Shops with CNC lathes want to drill and mill at odd angles without moving the work to a second machine. They need an angle-adjustable driven tool holder. It sits in one station of a disc turret, takes power from the turret's drive and turns a drill or end mill in a standard ER25 collet (ISO 15488). The setter sets the angle by hand, and it must stay put under the cut. Coolant must reach the tool either through its middle or from outside, as the job asks. The holder lives in emulsion and chips.

The turret fixes these interfaces:
- a toothed 30 mm shank to ISO 10889, 45 mm long, on a 64 x 80 mm seat
- a six-slot drive coupling, 24 mm across, ending 59 mm from the seat
- a coolant pin that needs a 14 mm socket, 25 mm from the shank's axis
- an alignment peg that needs an 11 mm hole, 40 mm to the left or right of the shank's axis, depending on the turret
- on one side, from 42 mm out, a rim standing 12 mm proud of the seat

The maker is a precision machine shop with no bevel-gear cutting machine and no forging or casting tools.

| Target | Value |
|---|---|
| Yearly volume | 300 |
| Tool angle | any, to at least 95° each side of straight; readable to 1° |
| At the tool | 14 Nm; up to 5,000 rpm; same speed as the turret's drive |
| Cutting force | 1,300 N along the tool; 700 N across it, 30 mm beyond the holder's nose |
| Lost motion at the tool | 1° at most |
| Coolant | 20 bar |
| Room, tool straight | 175 mm from the seat, 100 mm in the plane of swing, 140 mm square to it |
| Mass | 6.5 kg at most |
| Bearing life | 5,000 h at 7 Nm and 2,000 rpm |

---

**What the cut asks of the holder**

Three gear meshes and the seals will lose about a tenth of the torque. For 14 Nm at the tool the turret must give about 16 Nm, so I size every mesh for 16 Nm.

The nose ends 63.8 mm from the swivel axis, so the side force acts 93.8 mm out. It tries to turn the head with 700 N x 0.0938 m = 66 Nm. The drive adds its own 16 Nm, which makes 82 Nm for the clamp. The force along the tool passes through the swivel axis and adds nothing.

**Getting power past a head that swings beyond 90°**

The shortest drive is three mitre gears round one point: one on the shank's axis, one on the swivel axis and one on the spindle. With 45° cones, the first and last touch when their axes close to 90°. At 95° of swing only 85° is left, so this layout fails. It would also block the tail of the spindle, where I want a bearing and the coolant inlet.

Power must therefore go round the head. A cross shaft over the top would need bevel wheels there. The arch that clears the head lies 49.5 mm above the swivel axis and the step under the turret's rim at 72 mm. That leaves 22.5 mm, too little for mitre wheels of 36 mm pitch diameter.

Flat spur gears do fit. They carry the drive 40 mm sideways to an upright shaft in one arm of a fork. A bevel pair turns it on to the swivel axis, and a mitre pair passes it to the spindle. The mitre pair's common apex lies on the swivel axis, so it meshes at every angle.

**Ratios and tooth loads**

The spur gears have 40 and 24 teeth, the bevel pair 15 and 25, the mitres 18 each: 40/24 x 15/25 x 18/18 = 1. Stepping up first cuts the upright shaft's torque to 9.6 Nm. In return it runs at 8,300 rpm when the tool runs at 5,000.

At mid-face the forces are:
- spur: 16 Nm / 25 mm = 640 N
- pinion: 9.6 Nm / 11.1 mm = 870 N
- mitre: 16 Nm / 15.2 mm = 1,050 N

All teeth are 8 mm wide, in case-hardened 16MnCr5. Needle bearings sit close behind the two overhung bevel gears and take their side load. A 6000 takes the pinion's thrust, and a 16004 in the cover the pivot shaft's. The two gears on the pivot shaft have the same hand, so the thrusts from their spirals oppose each other.

**A fork with unequal arms**

A single arm would be shallower. But its bore is full of gears and bearings, with no place for the clamp and the coolant joint. The fork therefore has a 35 mm arm for the drive and a 16 mm arm for the dial, clamp and coolant. On the drive side the head turns on a trunnion pressed into the thick arm.

The head's tail sweeps a radius of 48 mm and clears the arch by 1.5 mm. Fork and head are 42CrMo4. The mass limit allows steel, and steel gives stiffness and strong threads.

**Holding any angle**

A toothed face lock would hold harder, but only in steps. I clamp by friction instead. Four M5 screws of class 12.9 pull dial and head together and pinch 11 mm of the thin arm between them. At 8.5 Nm each gives 8.5 / (0.18 x 0.005) = 9.4 kN. Four screws, two faces, 21.7 mm mean radius and friction of 0.13 hold about 210 Nm, against 82 Nm needed. Two 5 mm dowels carry the dial's share to the head, because the screws stand in clearance holes.

The dial has a tick every 5°. A vernier on a fixed index plate divides that to half a degree. A pin in an arc groove ends the travel at 105° each side.

**Spindle**

Two 25° angular-contact bearings, 71905 in front and 71902 behind, stand 50 mm apart between centres. The side force puts 700 x (93.8 + 24.5) / 50 = 1,660 N on the front one. A lock nut clamps the gear, its shim and a spacer between the inner rings. The spacer is ground to the measured gap less 0.01 mm, which sets the preload.

**Coolant through two moving joints**

Coolant runs from the turret's pin through the shank plate and down the thin arm to a ring groove between two O-rings on the dial. It passes through the head to a rotary seal at the spindle's tail. The tail is only 5 mm across, so the lip rubs at 1.3 m/s at 5,000 rpm; on the 15 mm bearing seat it would be 3.9 m/s. Leakage drains from the rear cap before a guard seal.

An M8 plug behind the collet shuts the way through the tool. A screw valve in the dial opens or shuts the outside pipe. The rotary seal lies upstream of both, so it is wet in either mode.

**Meeting the turret**

The shank and its plate are one piece of 16MnCr5, case hardened because the turret's rack bears on its teeth. The alignment block is separate and screws to either side. Two screws in it bear on the peg and turn the holder slightly.

**Making 300 a year**

At this volume everything is cut from bar, billet, sheet or tube. Fork and shank plate are milled, and long ways are gun-drilled from outside and plugged where their mouths would stay open. Spur gears are hobbed. Bevel teeth are milled on five axes, so their gaps must admit a ball cutter; the pairs are lapped together. Shafts are turned, hardened and ground. The index plate is laser cut and engraved, and the copper pipe is bent.

Each bevel gear has its own shim, so the meshes are set by measurement rather than by tight tolerances along the whole chain.

Bearings, seals, O-rings, standard screws, washers, circlips, dowels, shims, lock nut, collet nut and the banjo fitting are bought; the valve's screw is turned in the shop.

**Order of assembly**

1. Build the spindle into the head, then fit the rear cap.
2. Slide the head up into the fork; fit dial, clamp screws, stop pin and index plate.
3. Lay the pivot shaft in mesh and press the trunnion in over it.
4. Screw in the pinion cartridge on its shims, add the crown wheel and close the cover.
5. Lower the shank plate, with input shaft, gear and coupling in place, on to two dowels. They guide it before the teeth meet.
6. Add alignment block, pipe, plug and collet nut.

**Check against the brief**

- Volume: suited to 300 a year; no piece needs dies or moulds.
- Turret interfaces: met, with a 45 mm shank, coupling end at 59 mm, socket at 25 mm and peg hole at 40 mm. The step is 14 mm deep, so it clears the rim by 2 mm.
- Angle: met, 105° each side. It reads to 0.5° up to 90° and to 1° from there to 95°, because the ticks that the vernier needs end at 105°.
- Speed ratio: met, 1:1.
- 14 Nm: to be tested. I estimate 1,350 MPa on the mitre flanks at 16 Nm with load factors, against about 1,500 allowed. That margin is thin, so flanks and roots need a full ISO 10300 rating before release.
- 5,000 rpm: to be tested for heat.
- Cutting force: the clamp holds 2.5 times the need by calculation; stiffness and wet friction are to be tested.
- Lost motion: 0.08 mm of backlash a mesh gives 0.18 + 0.21 + 0.25 = 0.64°. The driving flats have 0.006 mm of play. Press fits take it up at the coupling and the 24-tooth gear; at the three gears that are only clamped it can add 0.25°, which makes 0.89°: met by calculation. If the press fits slipped too, it would be 1.06°, so this is to be tested under full reversing torque.
- 20 bar: to be tested; the rotary seal is rated for 25.
- Emulsion and chips: shaft seals, O-rings and sealant close the gear rooms; their tightness is to be tested.
- Room: met, 157 x 89 x 126 mm over pipe, alignment block and banjo bolt, within 175 x 100 x 140.
- Mass: met, 5.6 kg of 6.5.
- Bearing life: to be tested. On the gear shafts the 16004 is the weak one, at an estimated 950 h with a steady 16 Nm, 2,000 rpm and the head at 90°. Life goes with the cube of load, so 8 Nm gives about 7,600 h. The spindle bearings, which also carry the cutting force, are still to be calculated.

Some drawbacks remain. The rotary seal must never run dry, and nothing in the holder prevents it; I must ask the buyer whether the lathe can block the drive without coolant. Changing to coolant through the tool means taking out the collet to reach the plug. Shims and spacer are fitted by hand, and the head comes out only after the drive side is dismantled.

design.py (build123d, millimetres) builds the pieces and their assembly, and ends with product, the parts list, where each made piece names the folder of its shop programs. Its other words: bodies: what moves as one, the first standing still; joins: how the copies of a body hold; joints: a tree, each at 0 in the pose drawn; after: joints that move first; holds_by: the pair that keeps a setting, or hand, or load; stops: copies that meet at the end of a range; loops: pins that close a linkage; couples: gears, screws, belts and cables; order: each copy with the way it comes from, and how far; show: about six seconds of the product at work; stands: false if it is held, hung or bolted down; mounted: what a wall, door or bench holds; comes_out: pulls right out; part_of: the larger machine; yearly: how many are made in a year; spec: the ratings, loads, sizes and flows of such a product; fills: oil, gas, sand, potting or vacuum in a vessel, not drawn. Part 1 of 2:

FILE: design.py
from math import acos, asin, atan2, copysign, cos, degrees, hypot, log, pi, radians, sin, sqrt, tan

from build123d import *

# Sizes count from the point where the shank, swivel and spindle axes meet; turned outlines are (diameter, z).

AXIS_HEIGHT, POSE, SWING = 58.6, 45, 105
SNUG, TIGHT, PRESS, SLIP, RUN = 0.006, 0.01, 0.02, 0.02, 0.04  # k5 seats and driving flats, m5 seats, press fits, spigots, journals
GAP = 0.2  # left open so that a screw or nut clamps
EDGE = 0.5
LEAD, LEAD_D = 1, 0.7  # lead-in for a seal or bearing: along the axis, and on the diameter
DRILL_POINT = 140
PITCH = {2.5: 0.45, 3: 0.5, 4: 0.7, 5: 0.8, 6: 1, 8: 1.25, 10: 1, 15: 1, 32: 1.5}
CLEARANCE = {2.5: 2.9, 3: 3.4, 4: 4.5, 5: 5.5, 6: 6.6}
DOG_POINT = {4: (2.5, 2), 8: (5.5, 4)}  # ISO 4028
CORD, GLAND_W, GLAND_DEPTH = 1.5, 2, 1.25  # O-rings and their grooves
THIN_CORD, THIN_W, THIN_DEPTH = 1, 1.5, 0.75  # the same where walls are thin
PORT_RING, PORT_SEAT = 4, 7  # O-ring where coolant crosses a joint

# Body
WIDTH, FRONT, BACK = 64, -40, 59
TAPER, FRONT_TAPER, BACK_TAPER = 15, 7, 14
CHEEK, BRIDGE, SEAM, STEP, FACE = 24, 49.5, 61, 72, 86
STEP_Y, STEP_CHAMFER, THROAT_R = 40, 7.5, 0.5
PLATE_SCREWS = [(x, y) for x in (-25.5, 25.5) for y in (-29, 29)]
PLATE_CBORE, PLATE_SEAT, PLATE_TAP = 10.5, 79.8, 13
DOWELS, DOWEL_D, DOWEL_DEPTH, DOWEL_PROUD = [(26, 19), (-26, -19)], 5, 9, 12  # they pilot the plate before teeth and bearing meet
JACK, JACK_TAP, GREASE_PORT = (0, -34), 10, (14, 31)  # a plate screw in the jacking thread opens the seam

# Shank to ISO 10889 (VDI 30), in the short form of driven holders
SHANK_D, SHANK_TOP, SHANK_LEAD, NECK_D, NECK_W = 30, FACE + 45, 2, 28, 2.5
FLAT, FLAT_FROM = 12, FACE + 7
RACK_FROM, RACK_PITCH, RACK_COUNT, RACK_DEPTH, RACK_R = FACE + 12, 4, 8, 1.8, 0.75
INLET_D, INLET_DEPTH, INLET_R, INLET_ANGLE = 14, 11.5, 25, 120  # over the turret's coolant pin
INLET = (INLET_R * cos(radians(INLET_ANGLE)), INLET_R * sin(radians(INLET_ANGLE)))

# Coolant ways
PLUG_X, PLUG_Z, PLUG_TAP = -19, 77, 6.4
GALLERY_X, GALLERY_Z = PLUG_X + 0.4, PLUG_Z - 0.4  # set off from the plate screw
DOWN_X, WAY_Y, DOWN_END, FEED_D, FEED_W, FEED_RAMP = -18, -29.5, 5, 39.6, 3.2, 1.2
WAY_D, SELECTOR_R, SUPPLY_R, RISER_Y, CROSS_Z = 3, 12, 9, -18.5, 44.5

# Alignment block
BLOCK_X, BLOCK_L, BLOCK_BOTTOM, BLOCK_TOP = -48, 28, 69.5, 84.5
BLOCK_SCREWS, BLOCK_TAP, BLOCK_CBORE, BLOCK_SINK = [(-9, 74), (9, 74)], 7, 7.4, 4.5
BLOCK_PIN_Z, BLOCK_PIN_D, BLOCK_PIN_DEPTH = 77.5, 3, 6.5
PEG_X, PEG_D, ADJUST_Z = -40, 11, 80

# Dial, index plate and end stop
DIAL_D, DIAL_T, CLAMP_R, CLAMP_CBORE, CLAMP_TAP = 47, 5, 13.5, 9, 8.2
CLAMP_SCREWS = [(CLAMP_R * cos(radians(a)), CLAMP_R * sin(radians(a))) for a in range(45, 360, 90)]
JOURNAL_D, PILOT_D, PILOT_DEPTH = 39, 36, 2
DIAL_PINS = (-12.5, 12.5)  # they pass the dial's half of the clamp's hold to the head, and keep the scale true
RING_WAY_D, RING_WAY_W, RING_SPACING, SPOKE_D = 35, 3, 3.5, 2.5
BANJO_TAP, BALL_D, BALL_R, BALL_SEAT = 9.5, 3, 16.2, (2.95, 2.05)  # a pressed ball plugs the upper spoke
TICK_STEP, TICK_LONG, TICK_SHORT, TICK_DEPTH = 5, 3, 1.5, 0.15
INDEX_X, INDEX_Z, INDEX_R, INDEX_SLOPE, INDEX_T, INDEX_TAP = 11, 27, 4.2, 30, 1.5, 6
MARK_W, MARK_DEPTH, VERNIER = 0.15, 0.3, 10  # the index line and a vernier that reads half degrees
STOP_W, STOP_DEPTH, STOP_REACH, STOP_TAP = 3, 2, 1.7, 8.5

# The pipe's valve, by its depth under the dial's face
VALVE_MOUTH, VALVE_BORE, VALVE_TAP, VALVE_SEAT, VALVE_CLIP = (8, 1.7), (7, 6.1), 12.4, 13.6, (8.4, 0.9)
SELECTOR_TOP, SELECTOR_HEAD, SELECTOR_THREAD = 1.5, 4.7, 10
SELECTOR_NECK, SELECTOR_STEM, SELECTOR_TIP, SELECTOR_KEY, SELECTOR_TURNS = (3.8, 1.2), 3.2, 1.5, 2.5, 1.5

# Gears: 40:24 up, 15:25 down, then 18:18 on the swivel axis
SPUR_MODULE, INPUT_TEETH, OFFSET_TEETH, SPUR_Z, SPUR_W = 1.25, 40, 24, 52.5, 8
OFFSET = SPUR_MODULE * (INPUT_TEETH + OFFSET_TEETH) / 2
PINION, CROWN, MITRE = (1.75, 15, 25, 8), (1.75, 25, 15, 8), (2, 18, 18, 8)  # module, teeth, mate's teeth, face width
SPUR_PRESSURE, BEVEL_PRESSURE, SPIRAL, ADDENDUM, DEDENDUM, BACKLASH = 20, 24, 20, 0.85, 1.15, 0.08  # all flanks are finished after hardening
GEAR_FLOOR, INPUT_ROOM, OFFSET_ROOM, PINION_ROOM, PINION_FLOOR, TOOTH_CHAMFER = 51.5, 54, 34, 29, 14, 0.8
SMALL_SEAT, OFFSET_SEAT, CROWN_SEAT, SPINDLE_SEAT = (12, 9.5), (10, 8.5), (14, 11), (18, 15.5)  # diameter, across the two driving flats

# Greased bearings to ISO 15, 1206 and 3245 (bore, outside, width), and where each begins along its shaft
# Behind each overhung bevel gear needles take the tooth force; a 6000 takes the pinion's thrust, a 16004 the pivot shaft's.
B6000, B6001, B608, B6803, B16004, B71905, B71902 = (10, 26, 8), (12, 28, 8), (8, 22, 7), (17, 26, 5), (20, 42, 8), (25, 42, 9), (15, 28, 7)
HK1210, NK1816 = (12, 16, 10), (18, 26, 16, 2.5)  # the fourth size is the needles' diameter
INPUT_BRG, NEEDLE_BRG, PINION_BRG, TOP_BRG, INNER_BRG, OUTER_BRG, NOSE_BRG, REAR_BRG = 66, 117, 24, 61.5, 21.5, 55.7, -30, 21
FREE_SEAT, THRUST_SHOULDER = 26.2, 14.5  # a bearing that stands free in its seat takes thrust alone
SHIM, COVER_SHIM = 0.5, 0.3  # each bevel gear has its own, picked to set its cone distance; none lies behind a press fit
BORE_CLIP_W, BORE_CLIP_D = 1.3, 29.4  # DIN 472
SHAFT_WAY, INPUT_RELIEF, INPUT_SEAL = 15.5, (24, 0.5), (12, 16, 3)

# Pinion sleeve
EAR_X, EAR_R, EAR_T, EAR_TAP, SLEEVE_LIP = 20.5, 4.5, 3, 8, 22
THRUST_BRG = PINION_BRG + NK1816[2]
EAR_Z = THRUST_BRG + B6000[2]

# Coupling (six-slot crown for the turret's drive) and input shaft
COUPLING_D, COUPLING_Z, COUPLING_TOP, DOG_W, DOG_DEPTH, DOG_SLOPE, DOG_ANGLES = 24, SHANK_TOP + 1, FACE + 59, 3.2, 3.5, 10, (0, 60, 120)
WASHER_ROOM, COUPLING_FLOOR, INPUT_FLOOR, INPUT_HUB, INPUT_BODY, END_TAP = 15.5, 139, 56, 18, 14, 10.5

# Trunnion and cover
TRUNNION_FROM, TRUNNION_LIP, FLANGE_Y, LIP_D, CROWN_ROOM = 19, 20.5, 32, 23.5, 45
TRUNNION_FIT = 0.03  # r6 in the cheek's H7: 3.4 kN, which two M4 puller screws draw out again
PULLER_X, PULLER_TAP, KEY_Y, GREASE_Y, GREASE_D, GREASE_TAP = 18, 8, 41, INNER_BRG + NK1816[2] / 2, 2, 5.3
WAVE_WASHER, WAVE_ROOM = (21.4, 25.6, 0.3, 1.4), 1.2  # bore, outside, sheet, height; 3.2 high when free
CROWN_FLOOR, CROWN_SHOULDER, CROWN_WASHER, CROWN_TAP = 56.4, 26, 2, 11.5
COVER_D, COVER_TOP, COVER_R, COVER_CBORE, COVER_SEAT, COVER_TAP = 56, 65.5, 25, 4.8, 62.8, 5
COVER_SCREWS = [(COVER_R * cos(radians(a)), COVER_R * sin(radians(a))) for a in range(0, 360, 60)]

# Head, with its nose toward -z
DRUM_D, DRUM_PLAY, DRUM_CHAMFER, HEAD_FRONT, HEAD_REAR = 82, 0.1, (3, 1.7), -27.5, 31.5
GEAR_ROOM, GEAR_ROOM_Z, GEAR_CONE_END, SPINDLE_WAY, MITRE_FLOOR, HEAD_GLAND = 38.5, -16, -9.7, 24, 8.5, 21.5
RETAINER_W, RETAINER_FRONT, RETAINER_SINK, RETAINER_CBORE, RETAINER_TAP = 47, -35.5, 0.8, 7, 6
RETAINER_SCREWS = [(x, y) for x in (-17.5, 17.5) for y in (-17.5, 17.5)]
NOSE_SEAL, RETAINER_GAP = (30, 37, 4), 0.1  # the retainer clamps the outer ring, and an O-ring shuts its gap
CAP_L, CAP_W, CAP_SIDE, CAP_CREST, CAP_R = 51, 47, 35.5, 21, 48
CAP_SCREWS, CAP_CBORE, CAP_SEAT, CAP_TAP = [(x, y) for x in (-16.5, 16.5) for y in (-18, 18)], 7.5, 37.5, 7.5
NUT_ROOM, NUT_ROOF, TAIL_WAY, TAIL_ROOF, DRAIN_D, DRAIN_Z, DRAIN_RING, CAP_PLUG_TAP = 26, 34, 7, 46, 2, 37.5, 24, 5.3
TAIL_SEAL, TAIL_SEAL_Z, GUARD_SEAL = (5, 11, 3), 39.5, (5, 9, 2)

# Spindle with an ER25 seat to ISO 15488, and holes for a DIN 1810 B hook wrench
MOUTH_D, MOUTH_Z, CONE_ANGLE, CONE_DEPTH, NOSE_THREAD, NOSE_RELIEF = 25, -56.5, 8, 29, 32, (29.7, 2.5)
COLLAR_D, COLLAR_FROM, COLLAR_TO, HOOK_D, HOOK_DEPTH = 40, -42.5, -36, 4, 4
LOCK_RELIEF, LOCK_END, TAIL_END, SPACER_D, PRELOAD = (13.4, 1.5), 33.5, 43.5, 20, 0.01
SPINDLE_BORE, BORE_END, TAIL_BORE, SPINDLE_TAP, PLUG_TURNS = 4, 30, 2.5, 10, 8
NUT_D, NUT_FRONT, NUT_BACK, NUT_FACE, NUT_CONE, NUT_MOUTH, NUT_SLOT = 42, -63.8, -43.3, 31, 1.5, 21.5, (6.5, 12, 2)

# Banjo and pipe, from the dial's face
BANJO_AF, BANJO_L, BOLT_HEAD, PIPE_HEIGHT, UNION_AF, UNION_FROM, UNION_TO = 14, 14, 4.5, 9, 12, 11, 22.5
PIPE_D, PIPE_WALL, PIPE_RUN, PIPE_R, PIPE_BEND, PIPE_TIP = 6, 1, 14, 55, 45, 7

UP = (Align.CENTER, Align.CENTER, Align.MIN)
DOWN = (Align.CENTER, Align.CENTER, Align.MAX)
CUT = Mode.SUBTRACT


def turned(outline):
    with BuildPart() as body:
        with BuildSketch(Plane.XZ):
            Polygon(*[(d / 2, z) for d, z in outline], align=None)
        revolve(axis=Axis.Z)
    return body.part


def solid(outline):
    return turned([(0, outline[0][1]), *outline, (0, outline[-1][1])])


def ring(bore, outside, width, z=0):
    return turned([(bore, z), (outside, z), (outside, z + width), (bore, z + width)])


def point_length(d):
    return d / 2 / tan(radians(DRILL_POINT / 2))


def core_depth(m, thread):
    return thread + 1.6 * PITCH[m]


def bore(places, along, d, depth):
    """Flat-bottomed holes in the piece that is being built."""
    with Locations(*[Plane(p, z_dir=along) for p in places]):
        Cylinder(d / 2, depth, align=UP, mode=CUT)


def drill(places, along, d, depth, sink=0):
    """Holes that end in the drill's point, countersunk to the diameter sink."""
    mouth = [(sink, 0), (d, (sink - d) / 2)] if sink else [(d, 0)]
    hole = turned([(0, 0), *mouth, (d, depth), (0, depth + point_length(d))])
    with Locations(*[Plane(p, z_dir=along) for p in places]):
        add(hole, mode=CUT)


def tap(places, along, m, thread, sink=0):
    drill(places, along, m - PITCH[m], core_depth(m, thread), sink)
    bore(places, along, m, thread)


def lead_in(place, along, d):
    mouth = solid([(d + LEAD_D, 0), (d, LEAD)])
    with Locations(Plane(place, z_dir=along)):
        add(mouth, mode=CUT)


def flatted_bore(seat):
    with BuildSketch() as hole:
        Circle(seat[0] / 2)
        Rectangle(seat[1], seat[0], mode=Mode.INTERSECT)
    extrude(hole.sketch, amount=COUPLING_TOP, mode=CUT)


def drive_flats(seat, z0, z1):
    with Locations((0, 0, z0)), PolarLocations((seat[1] - SNUG) / 2, 2):
        Box(seat[0], seat[0], z1 - z0, align=(Align.MIN, Align.CENTER, Align.MIN), mode=CUT)


# ---- Gears
def spur_outline(teeth, start):
    """Involute teeth; the first lies at the angle start."""
    pitch = SPUR_MODULE * teeth / 2
    base, root, tip = pitch * cos(radians(SPUR_PRESSURE)), pitch - 1.25 * SPUR_MODULE, pitch + SPUR_MODULE

    def involute(r):
        angle = acos(min(1, base / r))
        return tan(angle) - angle

    def flank(r, side, tooth):
        half = (pi * SPUR_MODULE - BACKLASH) / 4 / pitch + involute(pitch) - involute(r)
        return Vector(r, 0).rotate(Axis.Z, start + 360 * tooth / teeth + side * degrees(half))

    radii = [root + (tip - root) * k / 6 for k in range(7)]
    with BuildSketch() as outline:
        with BuildLine():
            for n in range(teeth):
                Spline([flank(r, -1, n) for r in radii])
                RadiusArc(flank(tip, -1, n), flank(tip, 1, n), -tip)
                Spline([flank(r, 1, n) for r in radii])
                RadiusArc(flank(root, 1, n), flank(root, -1, n + 1), -root)
        make_face()
    return outline.sketch


def spur_blank(teeth, entry, back):
    """The tips are chamfered at the end that slides into mesh."""
    tip = SPUR_MODULE * (teeth + 2)
    return [(tip - 2 * TOOTH_CHAMFER, entry), (tip, entry + copysign(TOOTH_CHAMFER, back - entry)), (tip, back)]


def spur_teeth(teeth, start, blank):
    (d, entry), (tip, full), _ = blank
    extrude(Pos(0, 0, SPUR_Z) * spur_outline(teeth, start), amount=SPUR_W)
    add(turned([(d, entry), (2 * tip - d, 2 * full - entry), (2 * tip - d, entry)]), mode=CUT)


def bevel_blank(module, teeth, mate, face):
    """Toe, the land that blunts the tip, and heel of a bevel gear whose apex is the origin."""
    cone, toe = atan2(teeth, mate), 1 - 2 * face / (module * hypot(teeth, mate))
    (d, z), heel = [(module * (teeth + 2 * h * cos(cone)), module * (mate / 2 - h * sin(cone))) for h in (ADDENDUM, -1.4)]
    land = d - 2 * EDGE
    return [(round(d, 1), round(z, 1)) for d, z in [(d * toe, z * toe), (land, z * land / d), (land, z + EDGE * tan(cone)), heel]]


def bevel_teeth(gear, hand):
    """Cuts spherical involute gaps along a spiral; hand is 1 or -1."""
    module, teeth, mate, _ = gear
    cone, length = atan2(teeth, mate), module * hypot(teeth, mate) / 2
    base = asin(sin(cone) * cos(radians(BEVEL_PRESSURE)))

    def involute(c):
        return acos(min(1, cos(c) / cos(base))) / sin(base) - acos(min(1, tan(base) / tan(c)))

    def flank(height, side):
        c = cone + height * module / length
        a = side * ((pi + BACKLASH / module) / 2 / teeth + involute(c) - involute(cone))
        ray = Vector(sin(c) * sin(a), sin(c) * cos(a), cos(c))
        return ray * length / ray.dot(Vector(0, sin(cone), cos(cone)))

    left, right = [[flank(-0.9 + 0.4 * k, side) for k in range(6)] for side in (-1, 1)]
    with BuildLine() as heel:
        Spline(left)
        Line(left[-1], right[-1])
        Spline(right)
        ThreePointArc(left[0], flank(-DEDENDUM, 0), right[0])
    twist = hand * degrees(tan(radians(SPIRAL)) / sin(cone))
    gap = Solid.make_loft([heel.wire().scale(k, about=(0, 0, 0)).rotate(Axis.Z, twist * log(k)) for k in (0.5, 0.7, 0.9, 1.1)])
    with PolarLocations(0, teeth):
        add(gap, mode=CUT)


def shaft_end(d, z, toward=1):
    return [(d, z - toward * EDGE), (d - 2 * EDGE, z)][::toward]


# ---- Fixed body
def plate_plan():
    side, slope = WIDTH / 2, tan(radians(TAPER))
    half = [(side - FRONT_TAPER * slope, FRONT), (side, FRONT + FRONT_TAPER), (side, BACK - BACK_TAPER), (side - BACK_TAPER * slope, BACK)]
    return half + [(-x, y) for x, y in reversed(half)]


SHANK = [(SHANK_D, FACE), (SHANK_D, SHANK_TOP - SHANK_LEAD), (SHANK_D - SHANK_LEAD, SHANK_TOP)]


def make_shank_plate():
    with BuildPart() as plate:
        with BuildSketch(Plane.XY.offset(SEAM)):
            Polygon(*plate_plan(), align=None)
        extrude(amount=FACE - SEAM)
        with BuildSketch(Plane.YZ):  # step over the thick cheek
            Polygon((STEP_Y, FACE), (STEP_Y, STEP), (BACK - STEP_CHAMFER, STEP), (BACK, STEP - STEP_CHAMFER), (BACK, FACE), align=None)
        extrude(amount=WIDTH, both=True, mode=CUT)
        add(solid(SHANK))
        add(ring(NECK_D, SHANK_D, NECK_W, FACE), mode=CUT)
        with BuildSketch(Plane.YZ) as rack:  # toothed flat
            with Locations(*[(-FLAT, RACK_FROM + k * RACK_PITCH) for k in range(RACK_COUNT)]):
                RegularPolygon(RACK_DEPTH, 4)
            with Locations((-FLAT, FLAT_FROM)):
                Rectangle(SHANK_D, SHANK_TOP - FLAT_FROM, align=(Align.MAX, Align.MIN))
            fillet(rack.vertices().group_by(Axis.X)[-1], RACK_R)
        extrude(amount=SHANK_D, both=True, mode=CUT)
        # bearing seats
        bore([(0, 0, SEAM)], (0, 0, 1), SHAFT_WAY, SHANK_TOP - SEAM)
        bore([(0, 0, SEAM)], (0, 0, 1), B6001[1], INPUT_BRG + B6001[2] - SEAM)
        bore([(0, 0, INPUT_BRG + B6001[2])], (0, 0, 1), *INPUT_RELIEF)  # the shoulder touches the outer ring only
        bore([(0, 0, INPUT_BRG)], (0, 0, -1), BORE_CLIP_D, BORE_CLIP_W)
        bore([(0, 0, NEEDLE_BRG)], (0, 0, 1), HK1210[1] - PRESS, SHANK_TOP - NEEDLE_BRG)
        lead_in((0, 0, SHANK_TOP), (0, 0, -1), HK1210[1] - PRESS)
        bore([(0, OFFSET, SEAM)], (0, 0, 1), B608[1], TOP_BRG + B608[2] + EDGE - SEAM)  # the ring floats
        lead_in((0, OFFSET, SEAM), (0, 0, 1), B608[1])
        bore([(x, y, SEAM) for x, y in PLATE_SCREWS], (0, 0, 1), CLEARANCE[6], FACE - SEAM)
        bore([(x, y, PLATE_SEAT) for x, y in PLATE_SCREWS], (0, 0, 1), PLATE_CBORE, FACE - PLATE_SEAT)
        drill([(x, y, SEAM) for x, y in DOWELS], (0, 0, 1), DOWEL_D, DOWEL_PROUD + 1, sink=DOWEL_D + 1)
        bore([(*JACK, SEAM)], (0, 0, 1), CLEARANCE[6], FACE - JACK_TAP - SEAM)
        bore([(*JACK, FACE)], (0, 0, -1), 6, JACK_TAP)
        bore([(*GREASE_PORT, FACE)], (0, 0, -1), 5 - PITCH[5], FACE - SEAM)
        bore([(*GREASE_PORT, FACE)], (0, 0, -1), 5, PLUG_TAP)
        # coolant
        bore([(*INLET, FACE)], (0, 0, -1), INLET_D, INLET_DEPTH)
        drill([(GALLERY_X, FRONT, GALLERY_Z)], (0, 1, 0), WAY_D, INLET[1] - FRONT)
        tap([(PLUG_X, FRONT, PLUG_Z)], (0, 1, 0), 5, PLUG_TAP, sink=6)
        drill([(DOWN_X, WAY_Y, SEAM)], (0, 0, 1), WAY_D, GALLERY_Z + 1 - SEAM)
        for side in (-1, 1):  # the alignment block fits either side
            tap([(side * WIDTH / 2, y, z) for y, z in BLOCK_SCREWS], (-side, 0, 0), 4, BLOCK_TAP, sink=5)
            drill([(side * WIDTH / 2, 0, BLOCK_PIN_Z)], (-side, 0, 0), BLOCK_PIN_D, BLOCK_PIN_DEPTH, sink=4)
    return plate.part


def index_outline(play=0):
    """Two round ears, with sides that slope in toward the dial."""
    with BuildSketch() as outline:
        Polygon((-INDEX_X, INDEX_Z), (0, INDEX_Z - INDEX_X / tan(radians(INDEX_SLOPE))), (INDEX_X, INDEX_Z), align=None)
        offset(amount=INDEX_R + play)
    return outline.sketch


def lozenge(play):
    """The pinion sleeve's flange, anticlockwise: (x, y) ends a side, (x, y, radius) an arc."""
    r, ear = (PINION_ROOM + GAP) / 2 + play, EAR_R + play
    slope = acos((r - ear) / EAR_X)
    x, y, far, near = r * cos(slope), r * sin(slope), EAR_X + ear * cos(slope), ear * sin(slope)
    half = [(far, -near), (far, near, ear), (x, y), (-x, y, r)]
    return half + [(-u, -v, *arc) for u, v, *arc in half]


def lozenge_outline(play=0):
    corners = lozenge(play)
    with BuildSketch() as outline:
        with BuildLine():
            for a, b in zip(corners[-1:] + corners, corners):
                RadiusArc(a, b[:2], -b[2]) if b[2:] else Line(a[:2], b)
        make_face()
    return outline.sketch


FEED_GROOVE = [(JOURNAL_D, WAY_Y - FEED_W / 2 - FEED_RAMP), (FEED_D, WAY_Y - FEED_W / 2),
               (FEED_D, WAY_Y + FEED_W / 2), (JOURNAL_D, WAY_Y + FEED_W / 2 + FEED_RAMP)]  # the dial's O-ring rides over its ramps


def make_fork():
    with BuildPart() as fork:
        with BuildSketch():
            Polygon(*plate_plan(), align=None)
        extrude(amount=SEAM)
        with BuildSketch():
            Polygon((0, FRONT), *plate_plan()[:4], (0, BACK), align=None)
        revolve(axis=Axis.Y, revolution_arc=180)
        with BuildSketch(Plane.YZ):
            RectangleRounded(2 * CHEEK, 2 * BRIDGE, THROAT_R)
        extrude(amount=WIDTH, both=True, mode=CUT)
        # swivel axis
        bore([(0, FRONT, 0)], (0, 1, 0), JOURNAL_D, BACK - FRONT)
        bore([(0, FRONT, 0)], (0, 1, 0), DIAL_D + 2 * GAP, DIAL_T)
        bore([(0, FLANGE_Y, 0)], (0, 1, 0), CROWN_ROOM, BACK - FLANGE_Y)
        lead_in((0, FRONT + DIAL_T, 0), (0, 1, 0), JOURNAL_D)
        lead_in((0, BACK, 0), (0, -1, 0), CROWN_ROOM)
        bore([(0, KEY_Y, 0)], (0, 0, -1), 4, WIDTH)
        bore([(0, GREASE_Y, 0)], (0, 0, -1), 4 - PITCH[4], WIDTH)
        bore([(0, GREASE_Y, GREASE_TAP - WIDTH / 2)], (0, 0, -1), 4, WIDTH)
        tap([(x, BACK, z) for x, z in COVER_SCREWS], (0, -1, 0), 2.5, COVER_TAP)
        extrude(Plane.XZ.offset(-FRONT) * index_outline(GAP), amount=-INDEX_T, mode=CUT)
        tap([(x, FRONT + INDEX_T, INDEX_Z) for x in (-INDEX_X, INDEX_X)], (0, 1, 0), 3, INDEX_TAP)
        bore([(0, FRONT, INDEX_Z)], (0, 1, 0), CLEARANCE[4], -FRONT - CHEEK - STOP_TAP)
        bore([(0, FRONT, INDEX_Z)], (0, 1, 0), 4, -FRONT)
        # gear rooms
        bore([(0, 0, GEAR_FLOOR)], (0, 0, 1), INPUT_ROOM, SEAM)
        for d, z in (OFFSET_ROOM, GEAR_FLOOR), (PINION_ROOM, PINION_FLOOR):
            bore([(0, OFFSET, z)], (0, 0, 1), d, SEAM)
        extrude(Pos(0, OFFSET, EAR_Z - SHIM) * lozenge_outline(GAP), amount=SEAM, mode=CUT)
        tap([(x, OFFSET, EAR_Z - SHIM) for x in (-EAR_X, EAR_X)], (0, 0, -1), 4, EAR_TAP)
        tap([(x, y, SEAM) for x, y in PLATE_SCREWS], (0, 0, -1), 6, PLATE_TAP)
        drill([(x, y, SEAM) for x, y in DOWELS], (0, 0, -1), DOWEL_D - PRESS, DOWEL_DEPTH)
        drill([(DOWN_X, WAY_Y, SEAM)], (0, 0, -1), WAY_D, SEAM - DOWN_END)
        add(solid(FEED_GROOVE), rotation=(-90, 0, 0), mode=CUT)
        bore([(DOWN_X, WAY_Y, SEAM)], (0, 0, -1), PORT_SEAT, GLAND_DEPTH)
    return fork.part


def make_alignment_block():
    with BuildPart() as block:
        with Locations((PEG_X, 0, BLOCK_BOTTOM)):
            Box(-BLOCK_X - WIDTH / 2, BLOCK_L, BLOCK_TOP - BLOCK_BOTTOM, align=UP)
        bore([(PEG_X, 0, BLOCK_BOTTOM)], (0, 0, 1), PEG_D, BLOCK_L)
        bore([(PEG_X, -BLOCK_L / 2, ADJUST_Z)], (0, 1, 0), 5, BLOCK_L)
        bore([(BLOCK_X, y, z) for y, z in BLOCK_SCREWS], (1, 0, 0), CLEARANCE[4], BLOCK_L)
        bore([(BLOCK_X, y, z) for y, z in BLOCK_SCREWS], (1, 0, 0), BLOCK_CBORE, BLOCK_SINK)
        bore([(PEG_X, 0, BLOCK_PIN_Z)], (1, 0, 0), BLOCK_PIN_D - PRESS, BLOCK_L)
    return block.part


MARKS = [(90 + k * TICK_STEP * (1 - 1 / VERNIER), TICK_SHORT if k else TICK_LONG) for k in range(-VERNIER // 2, VERNIER // 2 + 1)]


def make_index_plate():
    with BuildPart() as plate:
        with BuildSketch():
            add(index_outline())
            Circle(DIAL_D / 2 + GAP, mode=CUT)
            with Locations((-INDEX_X, INDEX_Z), (INDEX_X, INDEX_Z)):
                Circle(CLEARANCE[3] / 2, mode=CUT)
        extrude(amount=INDEX_T)
        for angle, length in MARKS:
            with Locations((0, 0, INDEX_T)), PolarLocations(DIAL_D / 2, 1, angle):
                Box(2 * length, MARK_W, MARK_DEPTH, align=DOWN, mode=CUT)
    return plate.part


COVER = [(CROWN_ROOM - SLIP, OUTER_BRG), (CROWN_ROOM - SLIP, BACK), (COVER_D, BACK), (COVER_D, COVER_TOP - GAP), (COVER_D - 2 * GAP, COVER_TOP)]
COVER_FLOOR, COVER_GLAND = OUTER_BRG + B16004[2] + COVER_SHIM, BACK - LEAD - THIN_W


def make_cover():
    with BuildPart() as cover:
        add(solid(COVER))
        bore([(0, 0, OUTER_BRG)], (0, 0, 1), B16004[1], COVER_FLOOR - OUTER_BRG)
        add(ring(CROWN_ROOM - 2 * THIN_DEPTH, CROWN_ROOM, THIN_W, COVER_GLAND), mode=CUT)
        bore([(x, y, BACK) for x, y in COVER_SCREWS], (0, 0, 1), CLEARANCE[2.5], COVER_TOP - BACK)
        bore([(x, y, COVER_SEAT) for x, y in COVER_SCREWS], (0, 0, 1), COVER_CBORE, COVER_TOP - COVER_SEAT)
    return cover.part


WAVE_Y = INNER_BRG + NK1816[2]
TRUNNION_END = WAVE_Y + WAVE_ROOM + B6803[2]
TRUNNION = [(JOURNAL_D - LEAD_D, TRUNNION_FROM), (JOURNAL_D - RUN, TRUNNION_FROM + LEAD), (JOURNAL_D - RUN, CHEEK + GAP), (JOURNAL_D + TRUNNION_FIT, CHEEK + EDGE),
            (JOURNAL_D + TRUNNION_FIT, FLANGE_Y), *shaft_end(CROWN_ROOM - RUN, FLANGE_Y, -1), (CROWN_ROOM - RUN, TRUNNION_END)]
TRUNNION_BORE = [(JOURNAL_D - 3, TRUNNION_FROM), (JOURNAL_D - 3 - 2 * (TRUNNION_LIP - TRUNNION_FROM), TRUNNION_LIP), (LIP_D, TRUNNION_LIP),
                 (LIP_D, INNER_BRG), (NK1816[1] - TIGHT, INNER_BRG), (NK1816[1] - TIGHT, WAVE_Y), (FREE_SEAT, WAVE_Y + EDGE), (FREE_SEAT, TRUNNION_END)]


def make_trunnion():
    with BuildPart() as trunnion:
        add(turned(TRUNNION + TRUNNION_BORE[::-1]))
        bore([(0, -PINION_FLOOR, OFFSET)], (0, -1, 0), PINION_ROOM + EDGE, JOURNAL_D)  # clears the pinion
        with Locations((0, CROWN_ROOM / 2, FLANGE_Y)):  # the key screw's slot lines that relief up
            Box(STOP_W, 2 * STOP_REACH, TRUNNION_END - FLANGE_Y, align=UP, mode=CUT)
        tap([(x, 0, TRUNNION_END) for x in (-PULLER_X, PULLER_X)], (0, 0, -1), 4, PULLER_TAP)
        bore([(0, 0, GREASE_Y)], (0, 1, 0), GREASE_D, JOURNAL_D)  # through the needles to the mitre gears
    return trunnion.part


PINION_SLEEVE = [*shaft_end(PINION_ROOM - SLIP, PINION_BRG, -1), (PINION_ROOM - SLIP, EAR_Z)]
SLEEVE_BORE = [(NK1816[1] + EDGE, PINION_BRG), (NK1816[1] - PRESS, PINION_BRG + EDGE), (NK1816[1] - PRESS, THRUST_BRG - EDGE),
               (FREE_SEAT, THRUST_BRG), (FREE_SEAT, EAR_Z), (SLEEVE_LIP, EAR_Z), (SLEEVE_LIP, EAR_Z + EAR_T)]


def make_pinion_sleeve():
    with BuildPart() as sleeve:
        add(solid(PINION_SLEEVE))
        extrude(Pos(0, 0, EAR_Z) * lozenge_outline(), amount=EAR_T)
        add(solid(SLEEVE_BORE), mode=CUT)
        bore([(x, 0, EAR_Z) for x in (-EAR_X, EAR_X)], (0, 0, 1), CLEARANCE[4], EAR_T)
    return sleeve.part


# ---- Drive
COUPLING = [*shaft_end(COUPLING_D, COUPLING_Z, -1), *shaft_end(COUPLING_D, COUPLING_TOP)]


def make_coupling():
    with BuildPart() as coupling:
        add(solid(COUPLING))
        bore([(0, 0, COUPLING_FLOOR)], (0, 0, 1), WASHER_ROOM, COUPLING_TOP - COUPLING_FLOOR)
        flatted_bore(SMALL_SEAT)
        for angle in DOG_ANGLES:
            with BuildSketch(Plane.YZ.rotated((0, 0, angle))), Locations((0, COUPLING_TOP - DOG_DEPTH / 2)):
                Trapezoid(DOG_W + 2 * DOG_DEPTH * tan(radians(DOG_SLOPE)), DOG_DEPTH, 90 - DOG_SLOPE, rotation=180)
            extrude(amount=COUPLING_D, both=True, mode=CUT)
    return coupling.part


INPUT_SHAFT = [*shaft_end(SMALL_SEAT[0] - SNUG, INPUT_FLOOR + GAP, -1), (SMALL_SEAT[0] - SNUG, INPUT_BRG + GAP),
               (B6001[0] + TIGHT, INPUT_BRG + GAP), (B6001[0] + TIGHT, INPUT_BRG + B6001[2]), (INPUT_BODY, INPUT_BRG + B6001[2]),
               (INPUT_BODY, NEEDLE_BRG - 2), (HK1210[0], NEEDLE_BRG - 2), (HK1210[0], COUPLING_Z),
               (SMALL_SEAT[0] + TIGHT, COUPLING_Z), *shaft_end(SMALL_SEAT[0] + TIGHT, COUPLING_FLOOR - GAP)]


def make_input_shaft():
    with BuildPart() as shaft:
        add(solid(INPUT_SHAFT))
        drive_flats(SMALL_SEAT, INPUT_FLOOR, INPUT_BRG + GAP)
        drive_flats(SMALL_SEAT, COUPLING_Z, COUPLING_FLOOR)
        tap([(0, 0, INPUT_FLOOR + GAP)], (0, 0, 1), 5, END_TAP)
        tap([(0, 0, COUPLING_FLOOR - GAP)], (0, 0, -1), 5, END_TAP)
    return shaft.part


INPUT_RIM, OFFSET_RIM = spur_blank(INPUT_TEETH, SPUR_Z, SPUR_Z + SPUR_W), spur_blank(OFFSET_TEETH, SPUR_Z + SPUR_W, SPUR_Z)


def make_input_gear():
    with BuildPart() as gear:
        spur_teeth(INPUT_TEETH, 0, INPUT_RIM)
        add(solid([(INPUT_HUB, SPUR_Z), (INPUT_HUB, INPUT_BRG)]))
        bore([(0, 0, SPUR_Z)], (0, 0, 1), WASHER_ROOM, INPUT_FLOOR - SPUR_Z)
        flatted_bore(SMALL_SEAT)
    return gear.part


def make_offset_gear():
    with BuildPart() as gear:
        spur_teeth(OFFSET_TEETH, 180 / OFFSET_TEETH, OFFSET_RIM)
        add(solid([(THRUST_SHOULDER, EAR_Z), (THRUST_SHOULDER, SPUR_Z)]))
        flatted_bore(OFFSET_SEAT)
    return gear.part


def gear_shaft(gear, race_end):
    """A bevel gear, and behind it the race for its needles."""
    blank = bevel_blank(*gear)
    return [*blank, (NK1816[0], blank[-1][1]), *shaft_end(NK1816[0], race_end)]


PINION_SHAFT = [*gear_shaft(PINION, THRUST_BRG - EDGE), (THRUST_SHOULDER, THRUST_BRG - EDGE), (THRUST_SHOULDER, THRUST_BRG),
                (OFFSET_SEAT[0] + TIGHT, THRUST_BRG), *shaft_end(OFFSET_SEAT[0] + TIGHT, SPUR_Z + SPUR_W - GAP),
                (B608[0] + SNUG, SPUR_Z + SPUR_W - GAP), *shaft_end(B608[0] + SNUG, TOP_BRG + B608[2])]
PIVOT_SHAFT = [*gear_shaft(MITRE, WAVE_Y + WAVE_ROOM - GAP), (B6803[0], TRUNNION_END),
               (CROWN_SEAT[0] - SNUG, TRUNNION_END), *shaft_end(CROWN_SEAT[0] - SNUG, CROWN_FLOOR - EDGE)]


def make_pinion_shaft():
    with BuildPart() as shaft:
        add(solid(PINION_SHAFT))
        drive_flats(OFFSET_SEAT, EAR_Z - GAP, SPUR_Z + SPUR_W)
        bevel_teeth(PINION, 1)
    return shaft.part


def make_pivot_shaft():
    with BuildPart() as shaft:
        add(solid(PIVOT_SHAFT))
        drive_flats(CROWN_SEAT, TRUNNION_END + GAP, CROWN_FLOOR)
        tap([(0, 0, CROWN_FLOOR - EDGE)], (0, 0, -1), 5, CROWN_TAP)
        bevel_teeth(MITRE, -1)  # the crown wheel's hand, so that the thrusts of their spirals cancel
    return shaft.part


CROWN_BLANK, CROWN_FROM, CROWN_BRG = bevel_blank(*CROWN), TRUNNION_END + SHIM - OFFSET, OUTER_BRG - OFFSET
CROWN_WHEEL = [(B16004[0], CROWN_FROM), (B16004[0], CROWN_BLANK[0][1]), *CROWN_BLANK, (CROWN_SHOULDER, CROWN_BLANK[-1][1]),
               (CROWN_SHOULDER, CROWN_BRG), (B16004[0] + TIGHT, CROWN_BRG), *shaft_end(B16004[0] + TIGHT, CROWN_BRG + B16004[2] - GAP)]
GEAR_BACK = NOSE_BRG + B71905[2] + SHIM
SPINDLE_GEAR = [*bevel_blank(*MITRE), (NOSE_SEAL[0], -GEAR_BACK - GAP), (NOSE_SEAL[0], -GEAR_BACK)]


def make_crown_wheel():
    with BuildPart() as wheel:
        add(solid(CROWN_WHEEL))
        bore([(0, 0, CROWN_FLOOR - OFFSET)], (0, 0, 1), WASHER_ROOM, B16004[2])
        flatted_bore(CROWN_SEAT)
        bevel_teeth(CROWN, -1)
    return wheel.part


def make_spindle_gear():
    with BuildPart() as gear:
        add(solid(SPINDLE_GEAR))
        flatted_bore(SPINDLE_SEAT)
        bevel_teeth(MITRE, 1)
    return gear.part


# ---- Swivel head
DRUM = [(DRUM_D - 2 * DRUM_CHAMFER[0], -CHEEK), (DRUM_D, DRUM_CHAMFER[1] - CHEEK),
        (DRUM_D, CHEEK - DRUM_PLAY - DRUM_CHAMFER[1]), (DRUM_D - 2 * DRUM_CHAMFER[0], CHEEK - DRUM_PLAY)]
HEAD_BORE = [(B71905[1], HEAD_FRONT), (B71905[1], NOSE_BRG + B71905[2]), (GEAR_ROOM, NOSE_BRG + B71905[2]), (GEAR_ROOM, GEAR_ROOM_Z),
             (SPINDLE_WAY, GEAR_CONE_END), (SPINDLE_WAY, REAR_BRG), (B71902[1], REAR_BRG), (B71902[1], HEAD_REAR)]
STOP_ARC = SWING - degrees((STOP_W - DOG_POINT[4][0]) / 2 / INDEX_Z)


def make_head():
    floor = PILOT_DEPTH - CHEEK
    with BuildPart() as head:
        add(solid(DRUM), rotation=(-90, 0, 0))
        with Locations((0, 0, HEAD_FRONT)):
            Box(RETAINER_W + GAP, DRUM_D, DRUM_D, align=DOWN, mode=CUT)
        with Locations((0, 0, HEAD_REAR)):
            Box(DRUM_D, DRUM_D, DRUM_D, align=UP, mode=CUT)
        add(solid(HEAD_BORE), mode=CUT)
        tap([(x, y, HEAD_FRONT) for x, y in RETAINER_SCREWS], (0, 0, 1), 3, RETAINER_TAP)
        tap([(x, y, HEAD_REAR) for x, y in CAP_SCREWS], (0, 0, -1), 4, CAP_TAP)
        # drive side
        bore([(0, MITRE_FLOOR, 0)], (0, 1, 0), JOURNAL_D, CHEEK)
        bore([(0, HEAD_GLAND, 0)], (0, 1, 0), JOURNAL_D + 2 * THIN_DEPTH, THIN_W)
        # dial side
        bore([(0, -CHEEK, 0)], (0, 1, 0), PILOT_D, PILOT_DEPTH)
        tap([(x, floor, z) for x, z in CLAMP_SCREWS], (0, 1, 0), 5, CLAMP_TAP)
        drill([(x, floor, 0) for x in DIAL_PINS], (0, 1, 0), DOWEL_D + SLIP, DOWEL_DEPTH)
        with BuildSketch(Plane.XZ.offset(CHEEK)):
            with BuildLine(mode=Mode.PRIVATE):
                track = CenterArc((0, 0), INDEX_Z, 90 - STOP_ARC, 2 * STOP_ARC)
            SlotArc(track, STOP_W)
        extrude(amount=-STOP_DEPTH, mode=CUT)
        bore([(0, floor, z) for z in (SELECTOR_R, -SUPPLY_R)], (0, 1, 0), PORT_SEAT, GLAND_DEPTH - GAP)
        drill([(0, floor, z) for z in (SELECTOR_R, -SUPPLY_R)], (0, 1, 0), WAY_D, RISER_Y + 1 - floor)
        drill([(0, RISER_Y, HEAD_REAR)], (0, 0, -1), WAY_D, HEAD_REAR + 1 + SUPPLY_R)
        bore([(0, RISER_Y, HEAD_REAR)], (0, 0, -1), PORT_SEAT, GLAND_DEPTH)
    return head.part


DIAL_FACE, DIAL_END = -FRONT, CHEEK - PILOT_DEPTH + GAP
DIAL = [(PILOT_D - SLIP, DIAL_END), (PILOT_D - SLIP, CHEEK + GAP), (JOURNAL_D - RUN, CHEEK + GAP), (JOURNAL_D - RUN, DIAL_FACE - DIAL_T),
        (DIAL_D, DIAL_FACE - DIAL_T), (DIAL_D, DIAL_FACE)]
DIAL_GROOVES = [(JOURNAL_D - 2 * GLAND_DEPTH, GLAND_W, -WAY_Y - RING_SPACING), (RING_WAY_D, RING_WAY_W, -WAY_Y),
                (JOURNAL_D - 2 * GLAND_DEPTH, GLAND_W, -WAY_Y + RING_SPACING)]
TICKS = [(90 + a, TICK_SHORT if a % 15 else TICK_LONG) for a in range(-SWING, SWING + 1, TICK_STEP)]


def make_dial():
    with BuildPart() as dial:
        add(solid(DIAL))
        for d, width, z in DIAL_GROOVES:
            add(ring(d, JOURNAL_D, width, z - width / 2), mode=CUT)
        with Locations(*[(x, y, DIAL_FACE) for x, y in CLAMP_SCREWS]):
            CounterBoreHole(CLEARANCE[5] / 2, CLAMP_CBORE / 2, DIAL_T)
        drill([(x, 0, DIAL_END) for x in DIAL_PINS], (0, 0, 1), DOWEL_D - PRESS, DOWEL_DEPTH)
        # the lower spoke is always open to the head and its rotary seal
        drill([(0, -RING_WAY_D / 2, -WAY_Y)], (0, 1, 0), SPOKE_D, RING_WAY_D / 2 - SUPPLY_R)
        drill([(0, -SUPPLY_R, DIAL_END)], (0, 0, 1), WAY_D, WAY_D / 2 - WAY_Y - DIAL_END)
        # from the head, over the valve's seat and through the upper spoke to the M10 x 1 banjo port
        for d, depth in VALVE_MOUTH, VALVE_BORE, (5, VALVE_TAP), (5 - PITCH[5], VALVE_SEAT), (SPOKE_D, DIAL_FACE):
            bore([(0, SELECTOR_R, DIAL_FACE)], (0, 0, -1), d, depth)
        lead_in((0, SELECTOR_R, DIAL_FACE - VALVE_MOUTH[1]), (0, 0, -1), VALVE_BORE[0])
        bore([(0, SELECTOR_R, DIAL_FACE - SELECTOR_TOP)], (0, 0, 1), *VALVE_CLIP)
        tap([(0, 0, DIAL_FACE)], (0, 0, -1), 10, BANJO_TAP)
        drill([(0, RING_WAY_D / 2, -WAY_Y)], (0, -1, 0), SPOKE_D, RING_WAY_D / 2 - SPOKE_D)
        drill([(0, RING_WAY_D / 2, -WAY_Y)], (0, -1, 0), *BALL_SEAT)
        for angle, length in TICKS:
            with BuildSketch(Plane.YZ.rotated((0, 0, angle)).offset(DIAL_D / 2)), Locations((0, DIAL_FACE)):
                RegularPolygon(TICK_DEPTH, 4)
            extrude(amount=-length, mode=CUT)
    return dial.part


SELECTOR_D, SELECTOR_GLAND = VALVE_BORE[0] - 0.15, EDGE - SELECTOR_HEAD
SELECTOR_APEX = SELECTOR_TURNS * PITCH[5] - VALVE_SEAT - SPOKE_D / 2  # of its 90 degree cone, when open
SELECTOR = [*[(d, SELECTOR_APEX + d / 2) for d in (SELECTOR_TIP, SELECTOR_STEM)], (SELECTOR_STEM, -SELECTOR_THREAD),
            *shaft_end(5, -SELECTOR_THREAD, -1), (5, -SELECTOR_HEAD), (SELECTOR_D, -SELECTOR_HEAD), (SELECTOR_D, -SELECTOR_TOP)]


def make_selector_screw():
    with BuildPart() as selector:
        add(solid(SELECTOR))
        add(ring(SELECTOR_NECK[0], 5, -SELECTOR_NECK[1], -SELECTOR_HEAD), mode=CUT)
        add(ring(VALVE_BORE[0] - 2 * THIN_DEPTH, VALVE_BORE[0], THIN_W, SELECTOR_GLAND), mode=CUT)
        with BuildSketch(Plane.XY.offset(-SELECTOR_TOP)):
            RegularPolygon(SELECTOR_KEY / 2 + SLIP, 6, major_radius=False)
        extrude(amount=-SELECTOR_KEY, mode=CUT)
        drill([(0, 0, -SELECTOR_TOP)], (0, 0, -1), SELECTOR_KEY, SELECTOR_KEY)
    return selector.part


GEAR_TOE, GEAR_SEAT, LOCK_Z = -SPINDLE_GEAR[0][1], GEAR_BACK - SHIM - GAP, REAR_BRG + B71902[2]
SPINDLE_NOSE = [(NOSE_THREAD - 2, MOUTH_Z), (NOSE_THREAD, MOUTH_Z + 1), (NOSE_THREAD, COLLAR_FROM), *shaft_end(COLLAR_D, COLLAR_FROM, -1)]
SPINDLE_TAIL = [*shaft_end(COLLAR_D, COLLAR_TO), (NOSE_SEAL[0], COLLAR_TO), (NOSE_SEAL[0], NOSE_BRG - LEAD), (NOSE_SEAL[0] - LEAD_D, NOSE_BRG),
                (B71905[0] + TIGHT, NOSE_BRG), *shaft_end(B71905[0] + TIGHT, GEAR_SEAT),
                (SPINDLE_SEAT[0] - SNUG, GEAR_SEAT), *shaft_end(SPINDLE_SEAT[0] - SNUG, GEAR_TOE - EDGE),
                (B71902[0], GEAR_TOE - EDGE), *shaft_end(B71902[0], LOCK_END),
                (TAIL_SEAL[0], LOCK_END), (TAIL_SEAL[0], TAIL_END - LEAD), (TAIL_SEAL[0] - LEAD_D, TAIL_END)]
COLLET_SEAT = [(MOUTH_D, MOUTH_Z), (MOUTH_D - 2 * CONE_DEPTH * tan(radians(CONE_ANGLE)), MOUTH_Z + CONE_DEPTH)]
HOOK_Z = (COLLAR_FROM + COLLAR_TO) / 2
SIDES = [(1, 0), (0, 1), (-1, 0), (0, -1)]
PLUG_SEAT = COLLET_SEAT[1][1] + core_depth(8, SPINDLE_TAP) + point_length(8 - PITCH[8] - DOG_POINT[8][0])  # its dog seats in the drilled cone


def make_spindle():
    with BuildPart() as spindle:
        add(solid(SPINDLE_NOSE + SPINDLE_TAIL))
        add(ring(NOSE_RELIEF[0], NOSE_THREAD, -NOSE_RELIEF[1], COLLAR_FROM), mode=CUT)
        add(ring(LOCK_RELIEF[0], B71902[0], LOCK_RELIEF[1], LOCK_Z - 1), mode=CUT)
        add(solid(COLLET_SEAT), mode=CUT)
        drill([(0, 0, MOUTH_Z)], (0, 0, 1), SPINDLE_BORE, BORE_END - MOUTH_Z)
        bore([(0, 0, BORE_END)], (0, 0, 1), TAIL_BORE, TAIL_END - BORE_END)
        tap([(0, 0, COLLET_SEAT[1][1])], (0, 0, 1), 8, SPINDLE_TAP)
        drive_flats(SPINDLE_SEAT, GEAR_SEAT, GEAR_TOE)
        for x, y in SIDES:
            drill([(x * COLLAR_D / 2, y * COLLAR_D / 2, HOOK_Z)], (-x, -y, 0), HOOK_D, HOOK_DEPTH)
    return spindle.part


SPACER_BORE = B71902[0] + 0.1


def make_spacer():
    with BuildPart() as spacer:  # ground for each head, once the mesh is set, to the measured gap less the preload
        with BuildSketch(Plane.XY.offset(GEAR_TOE)):
            Circle(SPACER_D / 2)
            Circle(SPACER_BORE / 2, mode=CUT)
        extrude(amount=REAR_BRG - PRELOAD - GEAR_TOE)
    return spacer.part


SEAL_FLOOR, RETAINER_BACK = NOSE_BRG - EDGE - NOSE_SEAL[2], HEAD_FRONT - RETAINER_GAP
RETAINER_BORES = [(B71905[1] + 2 * THIN_W, HEAD_FRONT - THIN_DEPTH), (B71905[1], NOSE_BRG), (NOSE_SEAL[1], SEAL_FLOOR), (NOSE_SEAL[0] + 1, RETAINER_FRONT)]


def make_retainer():
    with BuildPart() as retainer:
        with Locations((0, 0, RETAINER_FRONT)):
            Box(RETAINER_W, RETAINER_W, RETAINER_BACK - RETAINER_FRONT, align=UP)
        add(solid(DRUM), rotation=(-90, 0, 0), mode=Mode.INTERSECT)  # its edges follow the drum
        for d, z in RETAINER_BORES:
            bore([(0, 0, z)], (0, 0, 1), d, HEAD_FRONT - z)
        bore([(x, y, RETAINER_FRONT) for x, y in RETAINER_SCREWS], (0, 0, 1), RETAINER_CBORE, RETAINER_SINK)
        drill([(x, y, RETAINER_FRONT + RETAINER_SINK) for x, y in RETAINER_SCREWS], (0, 0, 1), CLEARANCE[3], RETAINER_W, RETAINER_CBORE)
    return retainer.part


def cap_outline():
    side, crest = CAP_L / 2, sqrt(CAP_R**2 - CAP_CREST**2)
    with BuildSketch(Plane.XZ) as outline:
        with BuildLine():
            Polyline((-CAP_CREST, crest), (-side, CAP_SIDE), (-side, HEAD_REAR), (side, HEAD_REAR), (side, CAP_SIDE), (CAP_CREST, crest))
            ThreePointArc((CAP_CREST, crest), (0, CAP_R), (-CAP_CREST, crest))
        make_face()
    return outline.sketch

def make_rear_cap():
    with BuildPart() as cap:
        extrude(cap_outline(), amount=CAP_W / 2, both=True)
        bore([(0, 0, HEAD_REAR)], (0, 0, 1), B71902[1], TAIL_SEAL_Z - HEAD_REAR)
        bore([(0, 0, TAIL_SEAL_Z)], (0, 0, 1), *TAIL_SEAL[1:])
        bore([(0, 0, TAIL_SEAL_Z)], (0, 0, 1), TAIL_WAY, TAIL_ROOF - TAIL_SEAL_Z)
        bore([(x, y, HEAD_REAR) for x, y in CAP_SCREWS], (0, 0, 1), CLEARANCE[4], CAP_R)
        bore([(x, y, CAP_SEAT) for x, y in CAP_SCREWS], (0, 0, 1), CAP_CBORE, CAP_R)
        bore([(0, 0, HEAD_REAR)], (0, 0, 1), B71902[1] + 2 * THIN_DEPTH, THIN_W)
        drill([(0, RISER_Y, HEAD_REAR)], (0, 0, 1), WAY_D, CROSS_Z + 1 - HEAD_REAR)
        drill([(0, CAP_W / 2, CROSS_Z)], (0, -1, 0), SPOKE_D, CAP_W / 2 - RISER_Y)
        tap([(0, CAP_W / 2, CROSS_Z)], (0, -1, 0), 4, CAP_PLUG_TAP)
        bore([(-CAP_L / 2, 0, DRAIN_Z)], (1, 0, 0), DRAIN_D, CAP_L)  # one of its ends is the lower at any angle
    return cap.part


SLEEVE_D, SLEEVE_FROM = B71902[1] - SLIP, LOCK_Z + GAP
GLAND_SLEEVE = [(SLEEVE_D, SLEEVE_FROM), *shaft_end(SLEEVE_D, DRAIN_Z - DRAIN_D / 2 - GAP), (DRAIN_RING, DRAIN_Z - DRAIN_D / 2 - GAP), (DRAIN_RING, TAIL_SEAL_Z)]


def make_gland_sleeve():
    with BuildPart() as sleeve:  # centres the cap, backs the rotary seal, and drains what leaks before it meets the guard seal
        add(solid(GLAND_SLEEVE))
        for d, z in (NUT_ROOM, NUT_ROOF), (GUARD_SEAL[1], NUT_ROOF + GUARD_SEAL[2]), (TAIL_WAY, TAIL_SEAL_Z):
            bore([(0, 0, SLEEVE_FROM)], (0, 0, 1), d, z - SLEEVE_FROM)
        bore([(-SLEEVE_D / 2, 0, DRAIN_Z)], (1, 0, 0), DRAIN_D, SLEEVE_D)
    return sleeve.part


def make_pipe():
    with BuildPart() as pipe:
        with BuildLine() as path:
            run = Line((0, 0), (PIPE_RUN, 0))
            bend = JernArc(run @ 1, run % 1, PIPE_R, PIPE_BEND)
            Line(bend @ 1, bend @ 1 + (bend % 1) * PIPE_TIP)
        with BuildSketch(Plane.YZ):
            Circle(PIPE_D / 2)
            Circle(PIPE_D / 2 - PIPE_WALL, mode=CUT)
        sweep(path=path.wire())
    return pipe.part


# ---- Bought parts
def make_collet_nut():
    width, length, depth = NUT_SLOT
    seat = NUT_MOUTH + 2 * 4.5 * tan(radians(30))
    with BuildPart() as nut:
        add(solid([(NUT_FACE, NUT_FRONT), (NUT_D - 1, NUT_FRONT + NUT_CONE), (NUT_D, NUT_FRONT + NUT_CONE + 1), *shaft_end(NUT_D, NUT_BACK)]))
        add(solid([(NUT_MOUTH, NUT_FRONT), (seat, NUT_FRONT + 4.5), (seat, NUT_FRONT + 5.5)]), mode=CUT)
        bore([(1, 0, NUT_FRONT + 5.5)], (0, 0, 1), 24, length)  # off-centre lip that pulls the collet
        bore([(0, 0, MOUTH_Z)], (0, 0, 1), NOSE_THREAD, NUT_BACK - MOUTH_Z)
        with BuildSketch(*[Plane.YZ.rotated((0, 0, a)).offset(NUT_D / 2) for a in range(0, 360, 60)]), Locations((0, NUT_FRONT)):
            SlotOverall(2 * length, width, rotation=90)
        extrude(amount=-depth, mode=CUT)
    return nut.part


def hexagon(af, z0, z1, turn=0):
    with BuildPart() as body:
        with BuildSketch(Plane.XY.offset(z0)):
            RegularPolygon(af / 2, 6, major_radius=False, rotation=turn)
        extrude(amount=z1 - z0)
        add(solid([(af, z0), (1.2 * af, z0 + EDGE), (1.2 * af, z1 - EDGE), (af, z1)]), mode=Mode.INTERSECT)
    return body.part


STUB_END, FERRULE_D, FERRULE_L = UNION_FROM + 7, 8, 3


def make_banjo():
    with BuildPart() as banjo:
        add(solid([(BANJO_AF, 1), (BANJO_AF, 1 + BANJO_L)]))
        with BuildSketch(Plane.XY.offset(PIPE_HEIGHT)):
            RectangleRounded(BANJO_AF + EDGE, BANJO_AF + EDGE, 4)
        extrude(amount=5.5, both=True)
        with Locations(Plane((0, 0, PIPE_HEIGHT), z_dir=(0, -1, 0))):
            Cylinder(5, STUB_END, align=UP)
        bore([(0, 0, 0)], (0, 0, 1), 10.1, 2 * BANJO_L)
        bore([(0, 0, PIPE_HEIGHT - 3)], (0, 0, 1), 12.5, 6)
        bore([(0, 0, PIPE_HEIGHT)], (0, -1, 0), PIPE_D - 2 * PIPE_WALL, STUB_END)
        bore([(0, -UNION_FROM, PIPE_HEIGHT)], (0, -1, 0), PIPE_D + 0.1, STUB_END)
    return banjo.part


def make_banjo_bolt():
    seat = BANJO_L + 2
    with BuildPart() as bolt:
        add(hexagon(BANJO_AF, seat, seat + BOLT_HEAD))
        add(solid([*shaft_end(10, -7, -1), (10, seat)]))
        add(ring(8, 10, 6, PIPE_HEIGHT - 3), mode=CUT)
        drill([(0, 0, -7)], (0, 0, 1), 5, PIPE_HEIGHT + 9)
        bore([(0, 5, PIPE_HEIGHT)], (0, -1, 0), 3.5, 10)
    return bolt.part
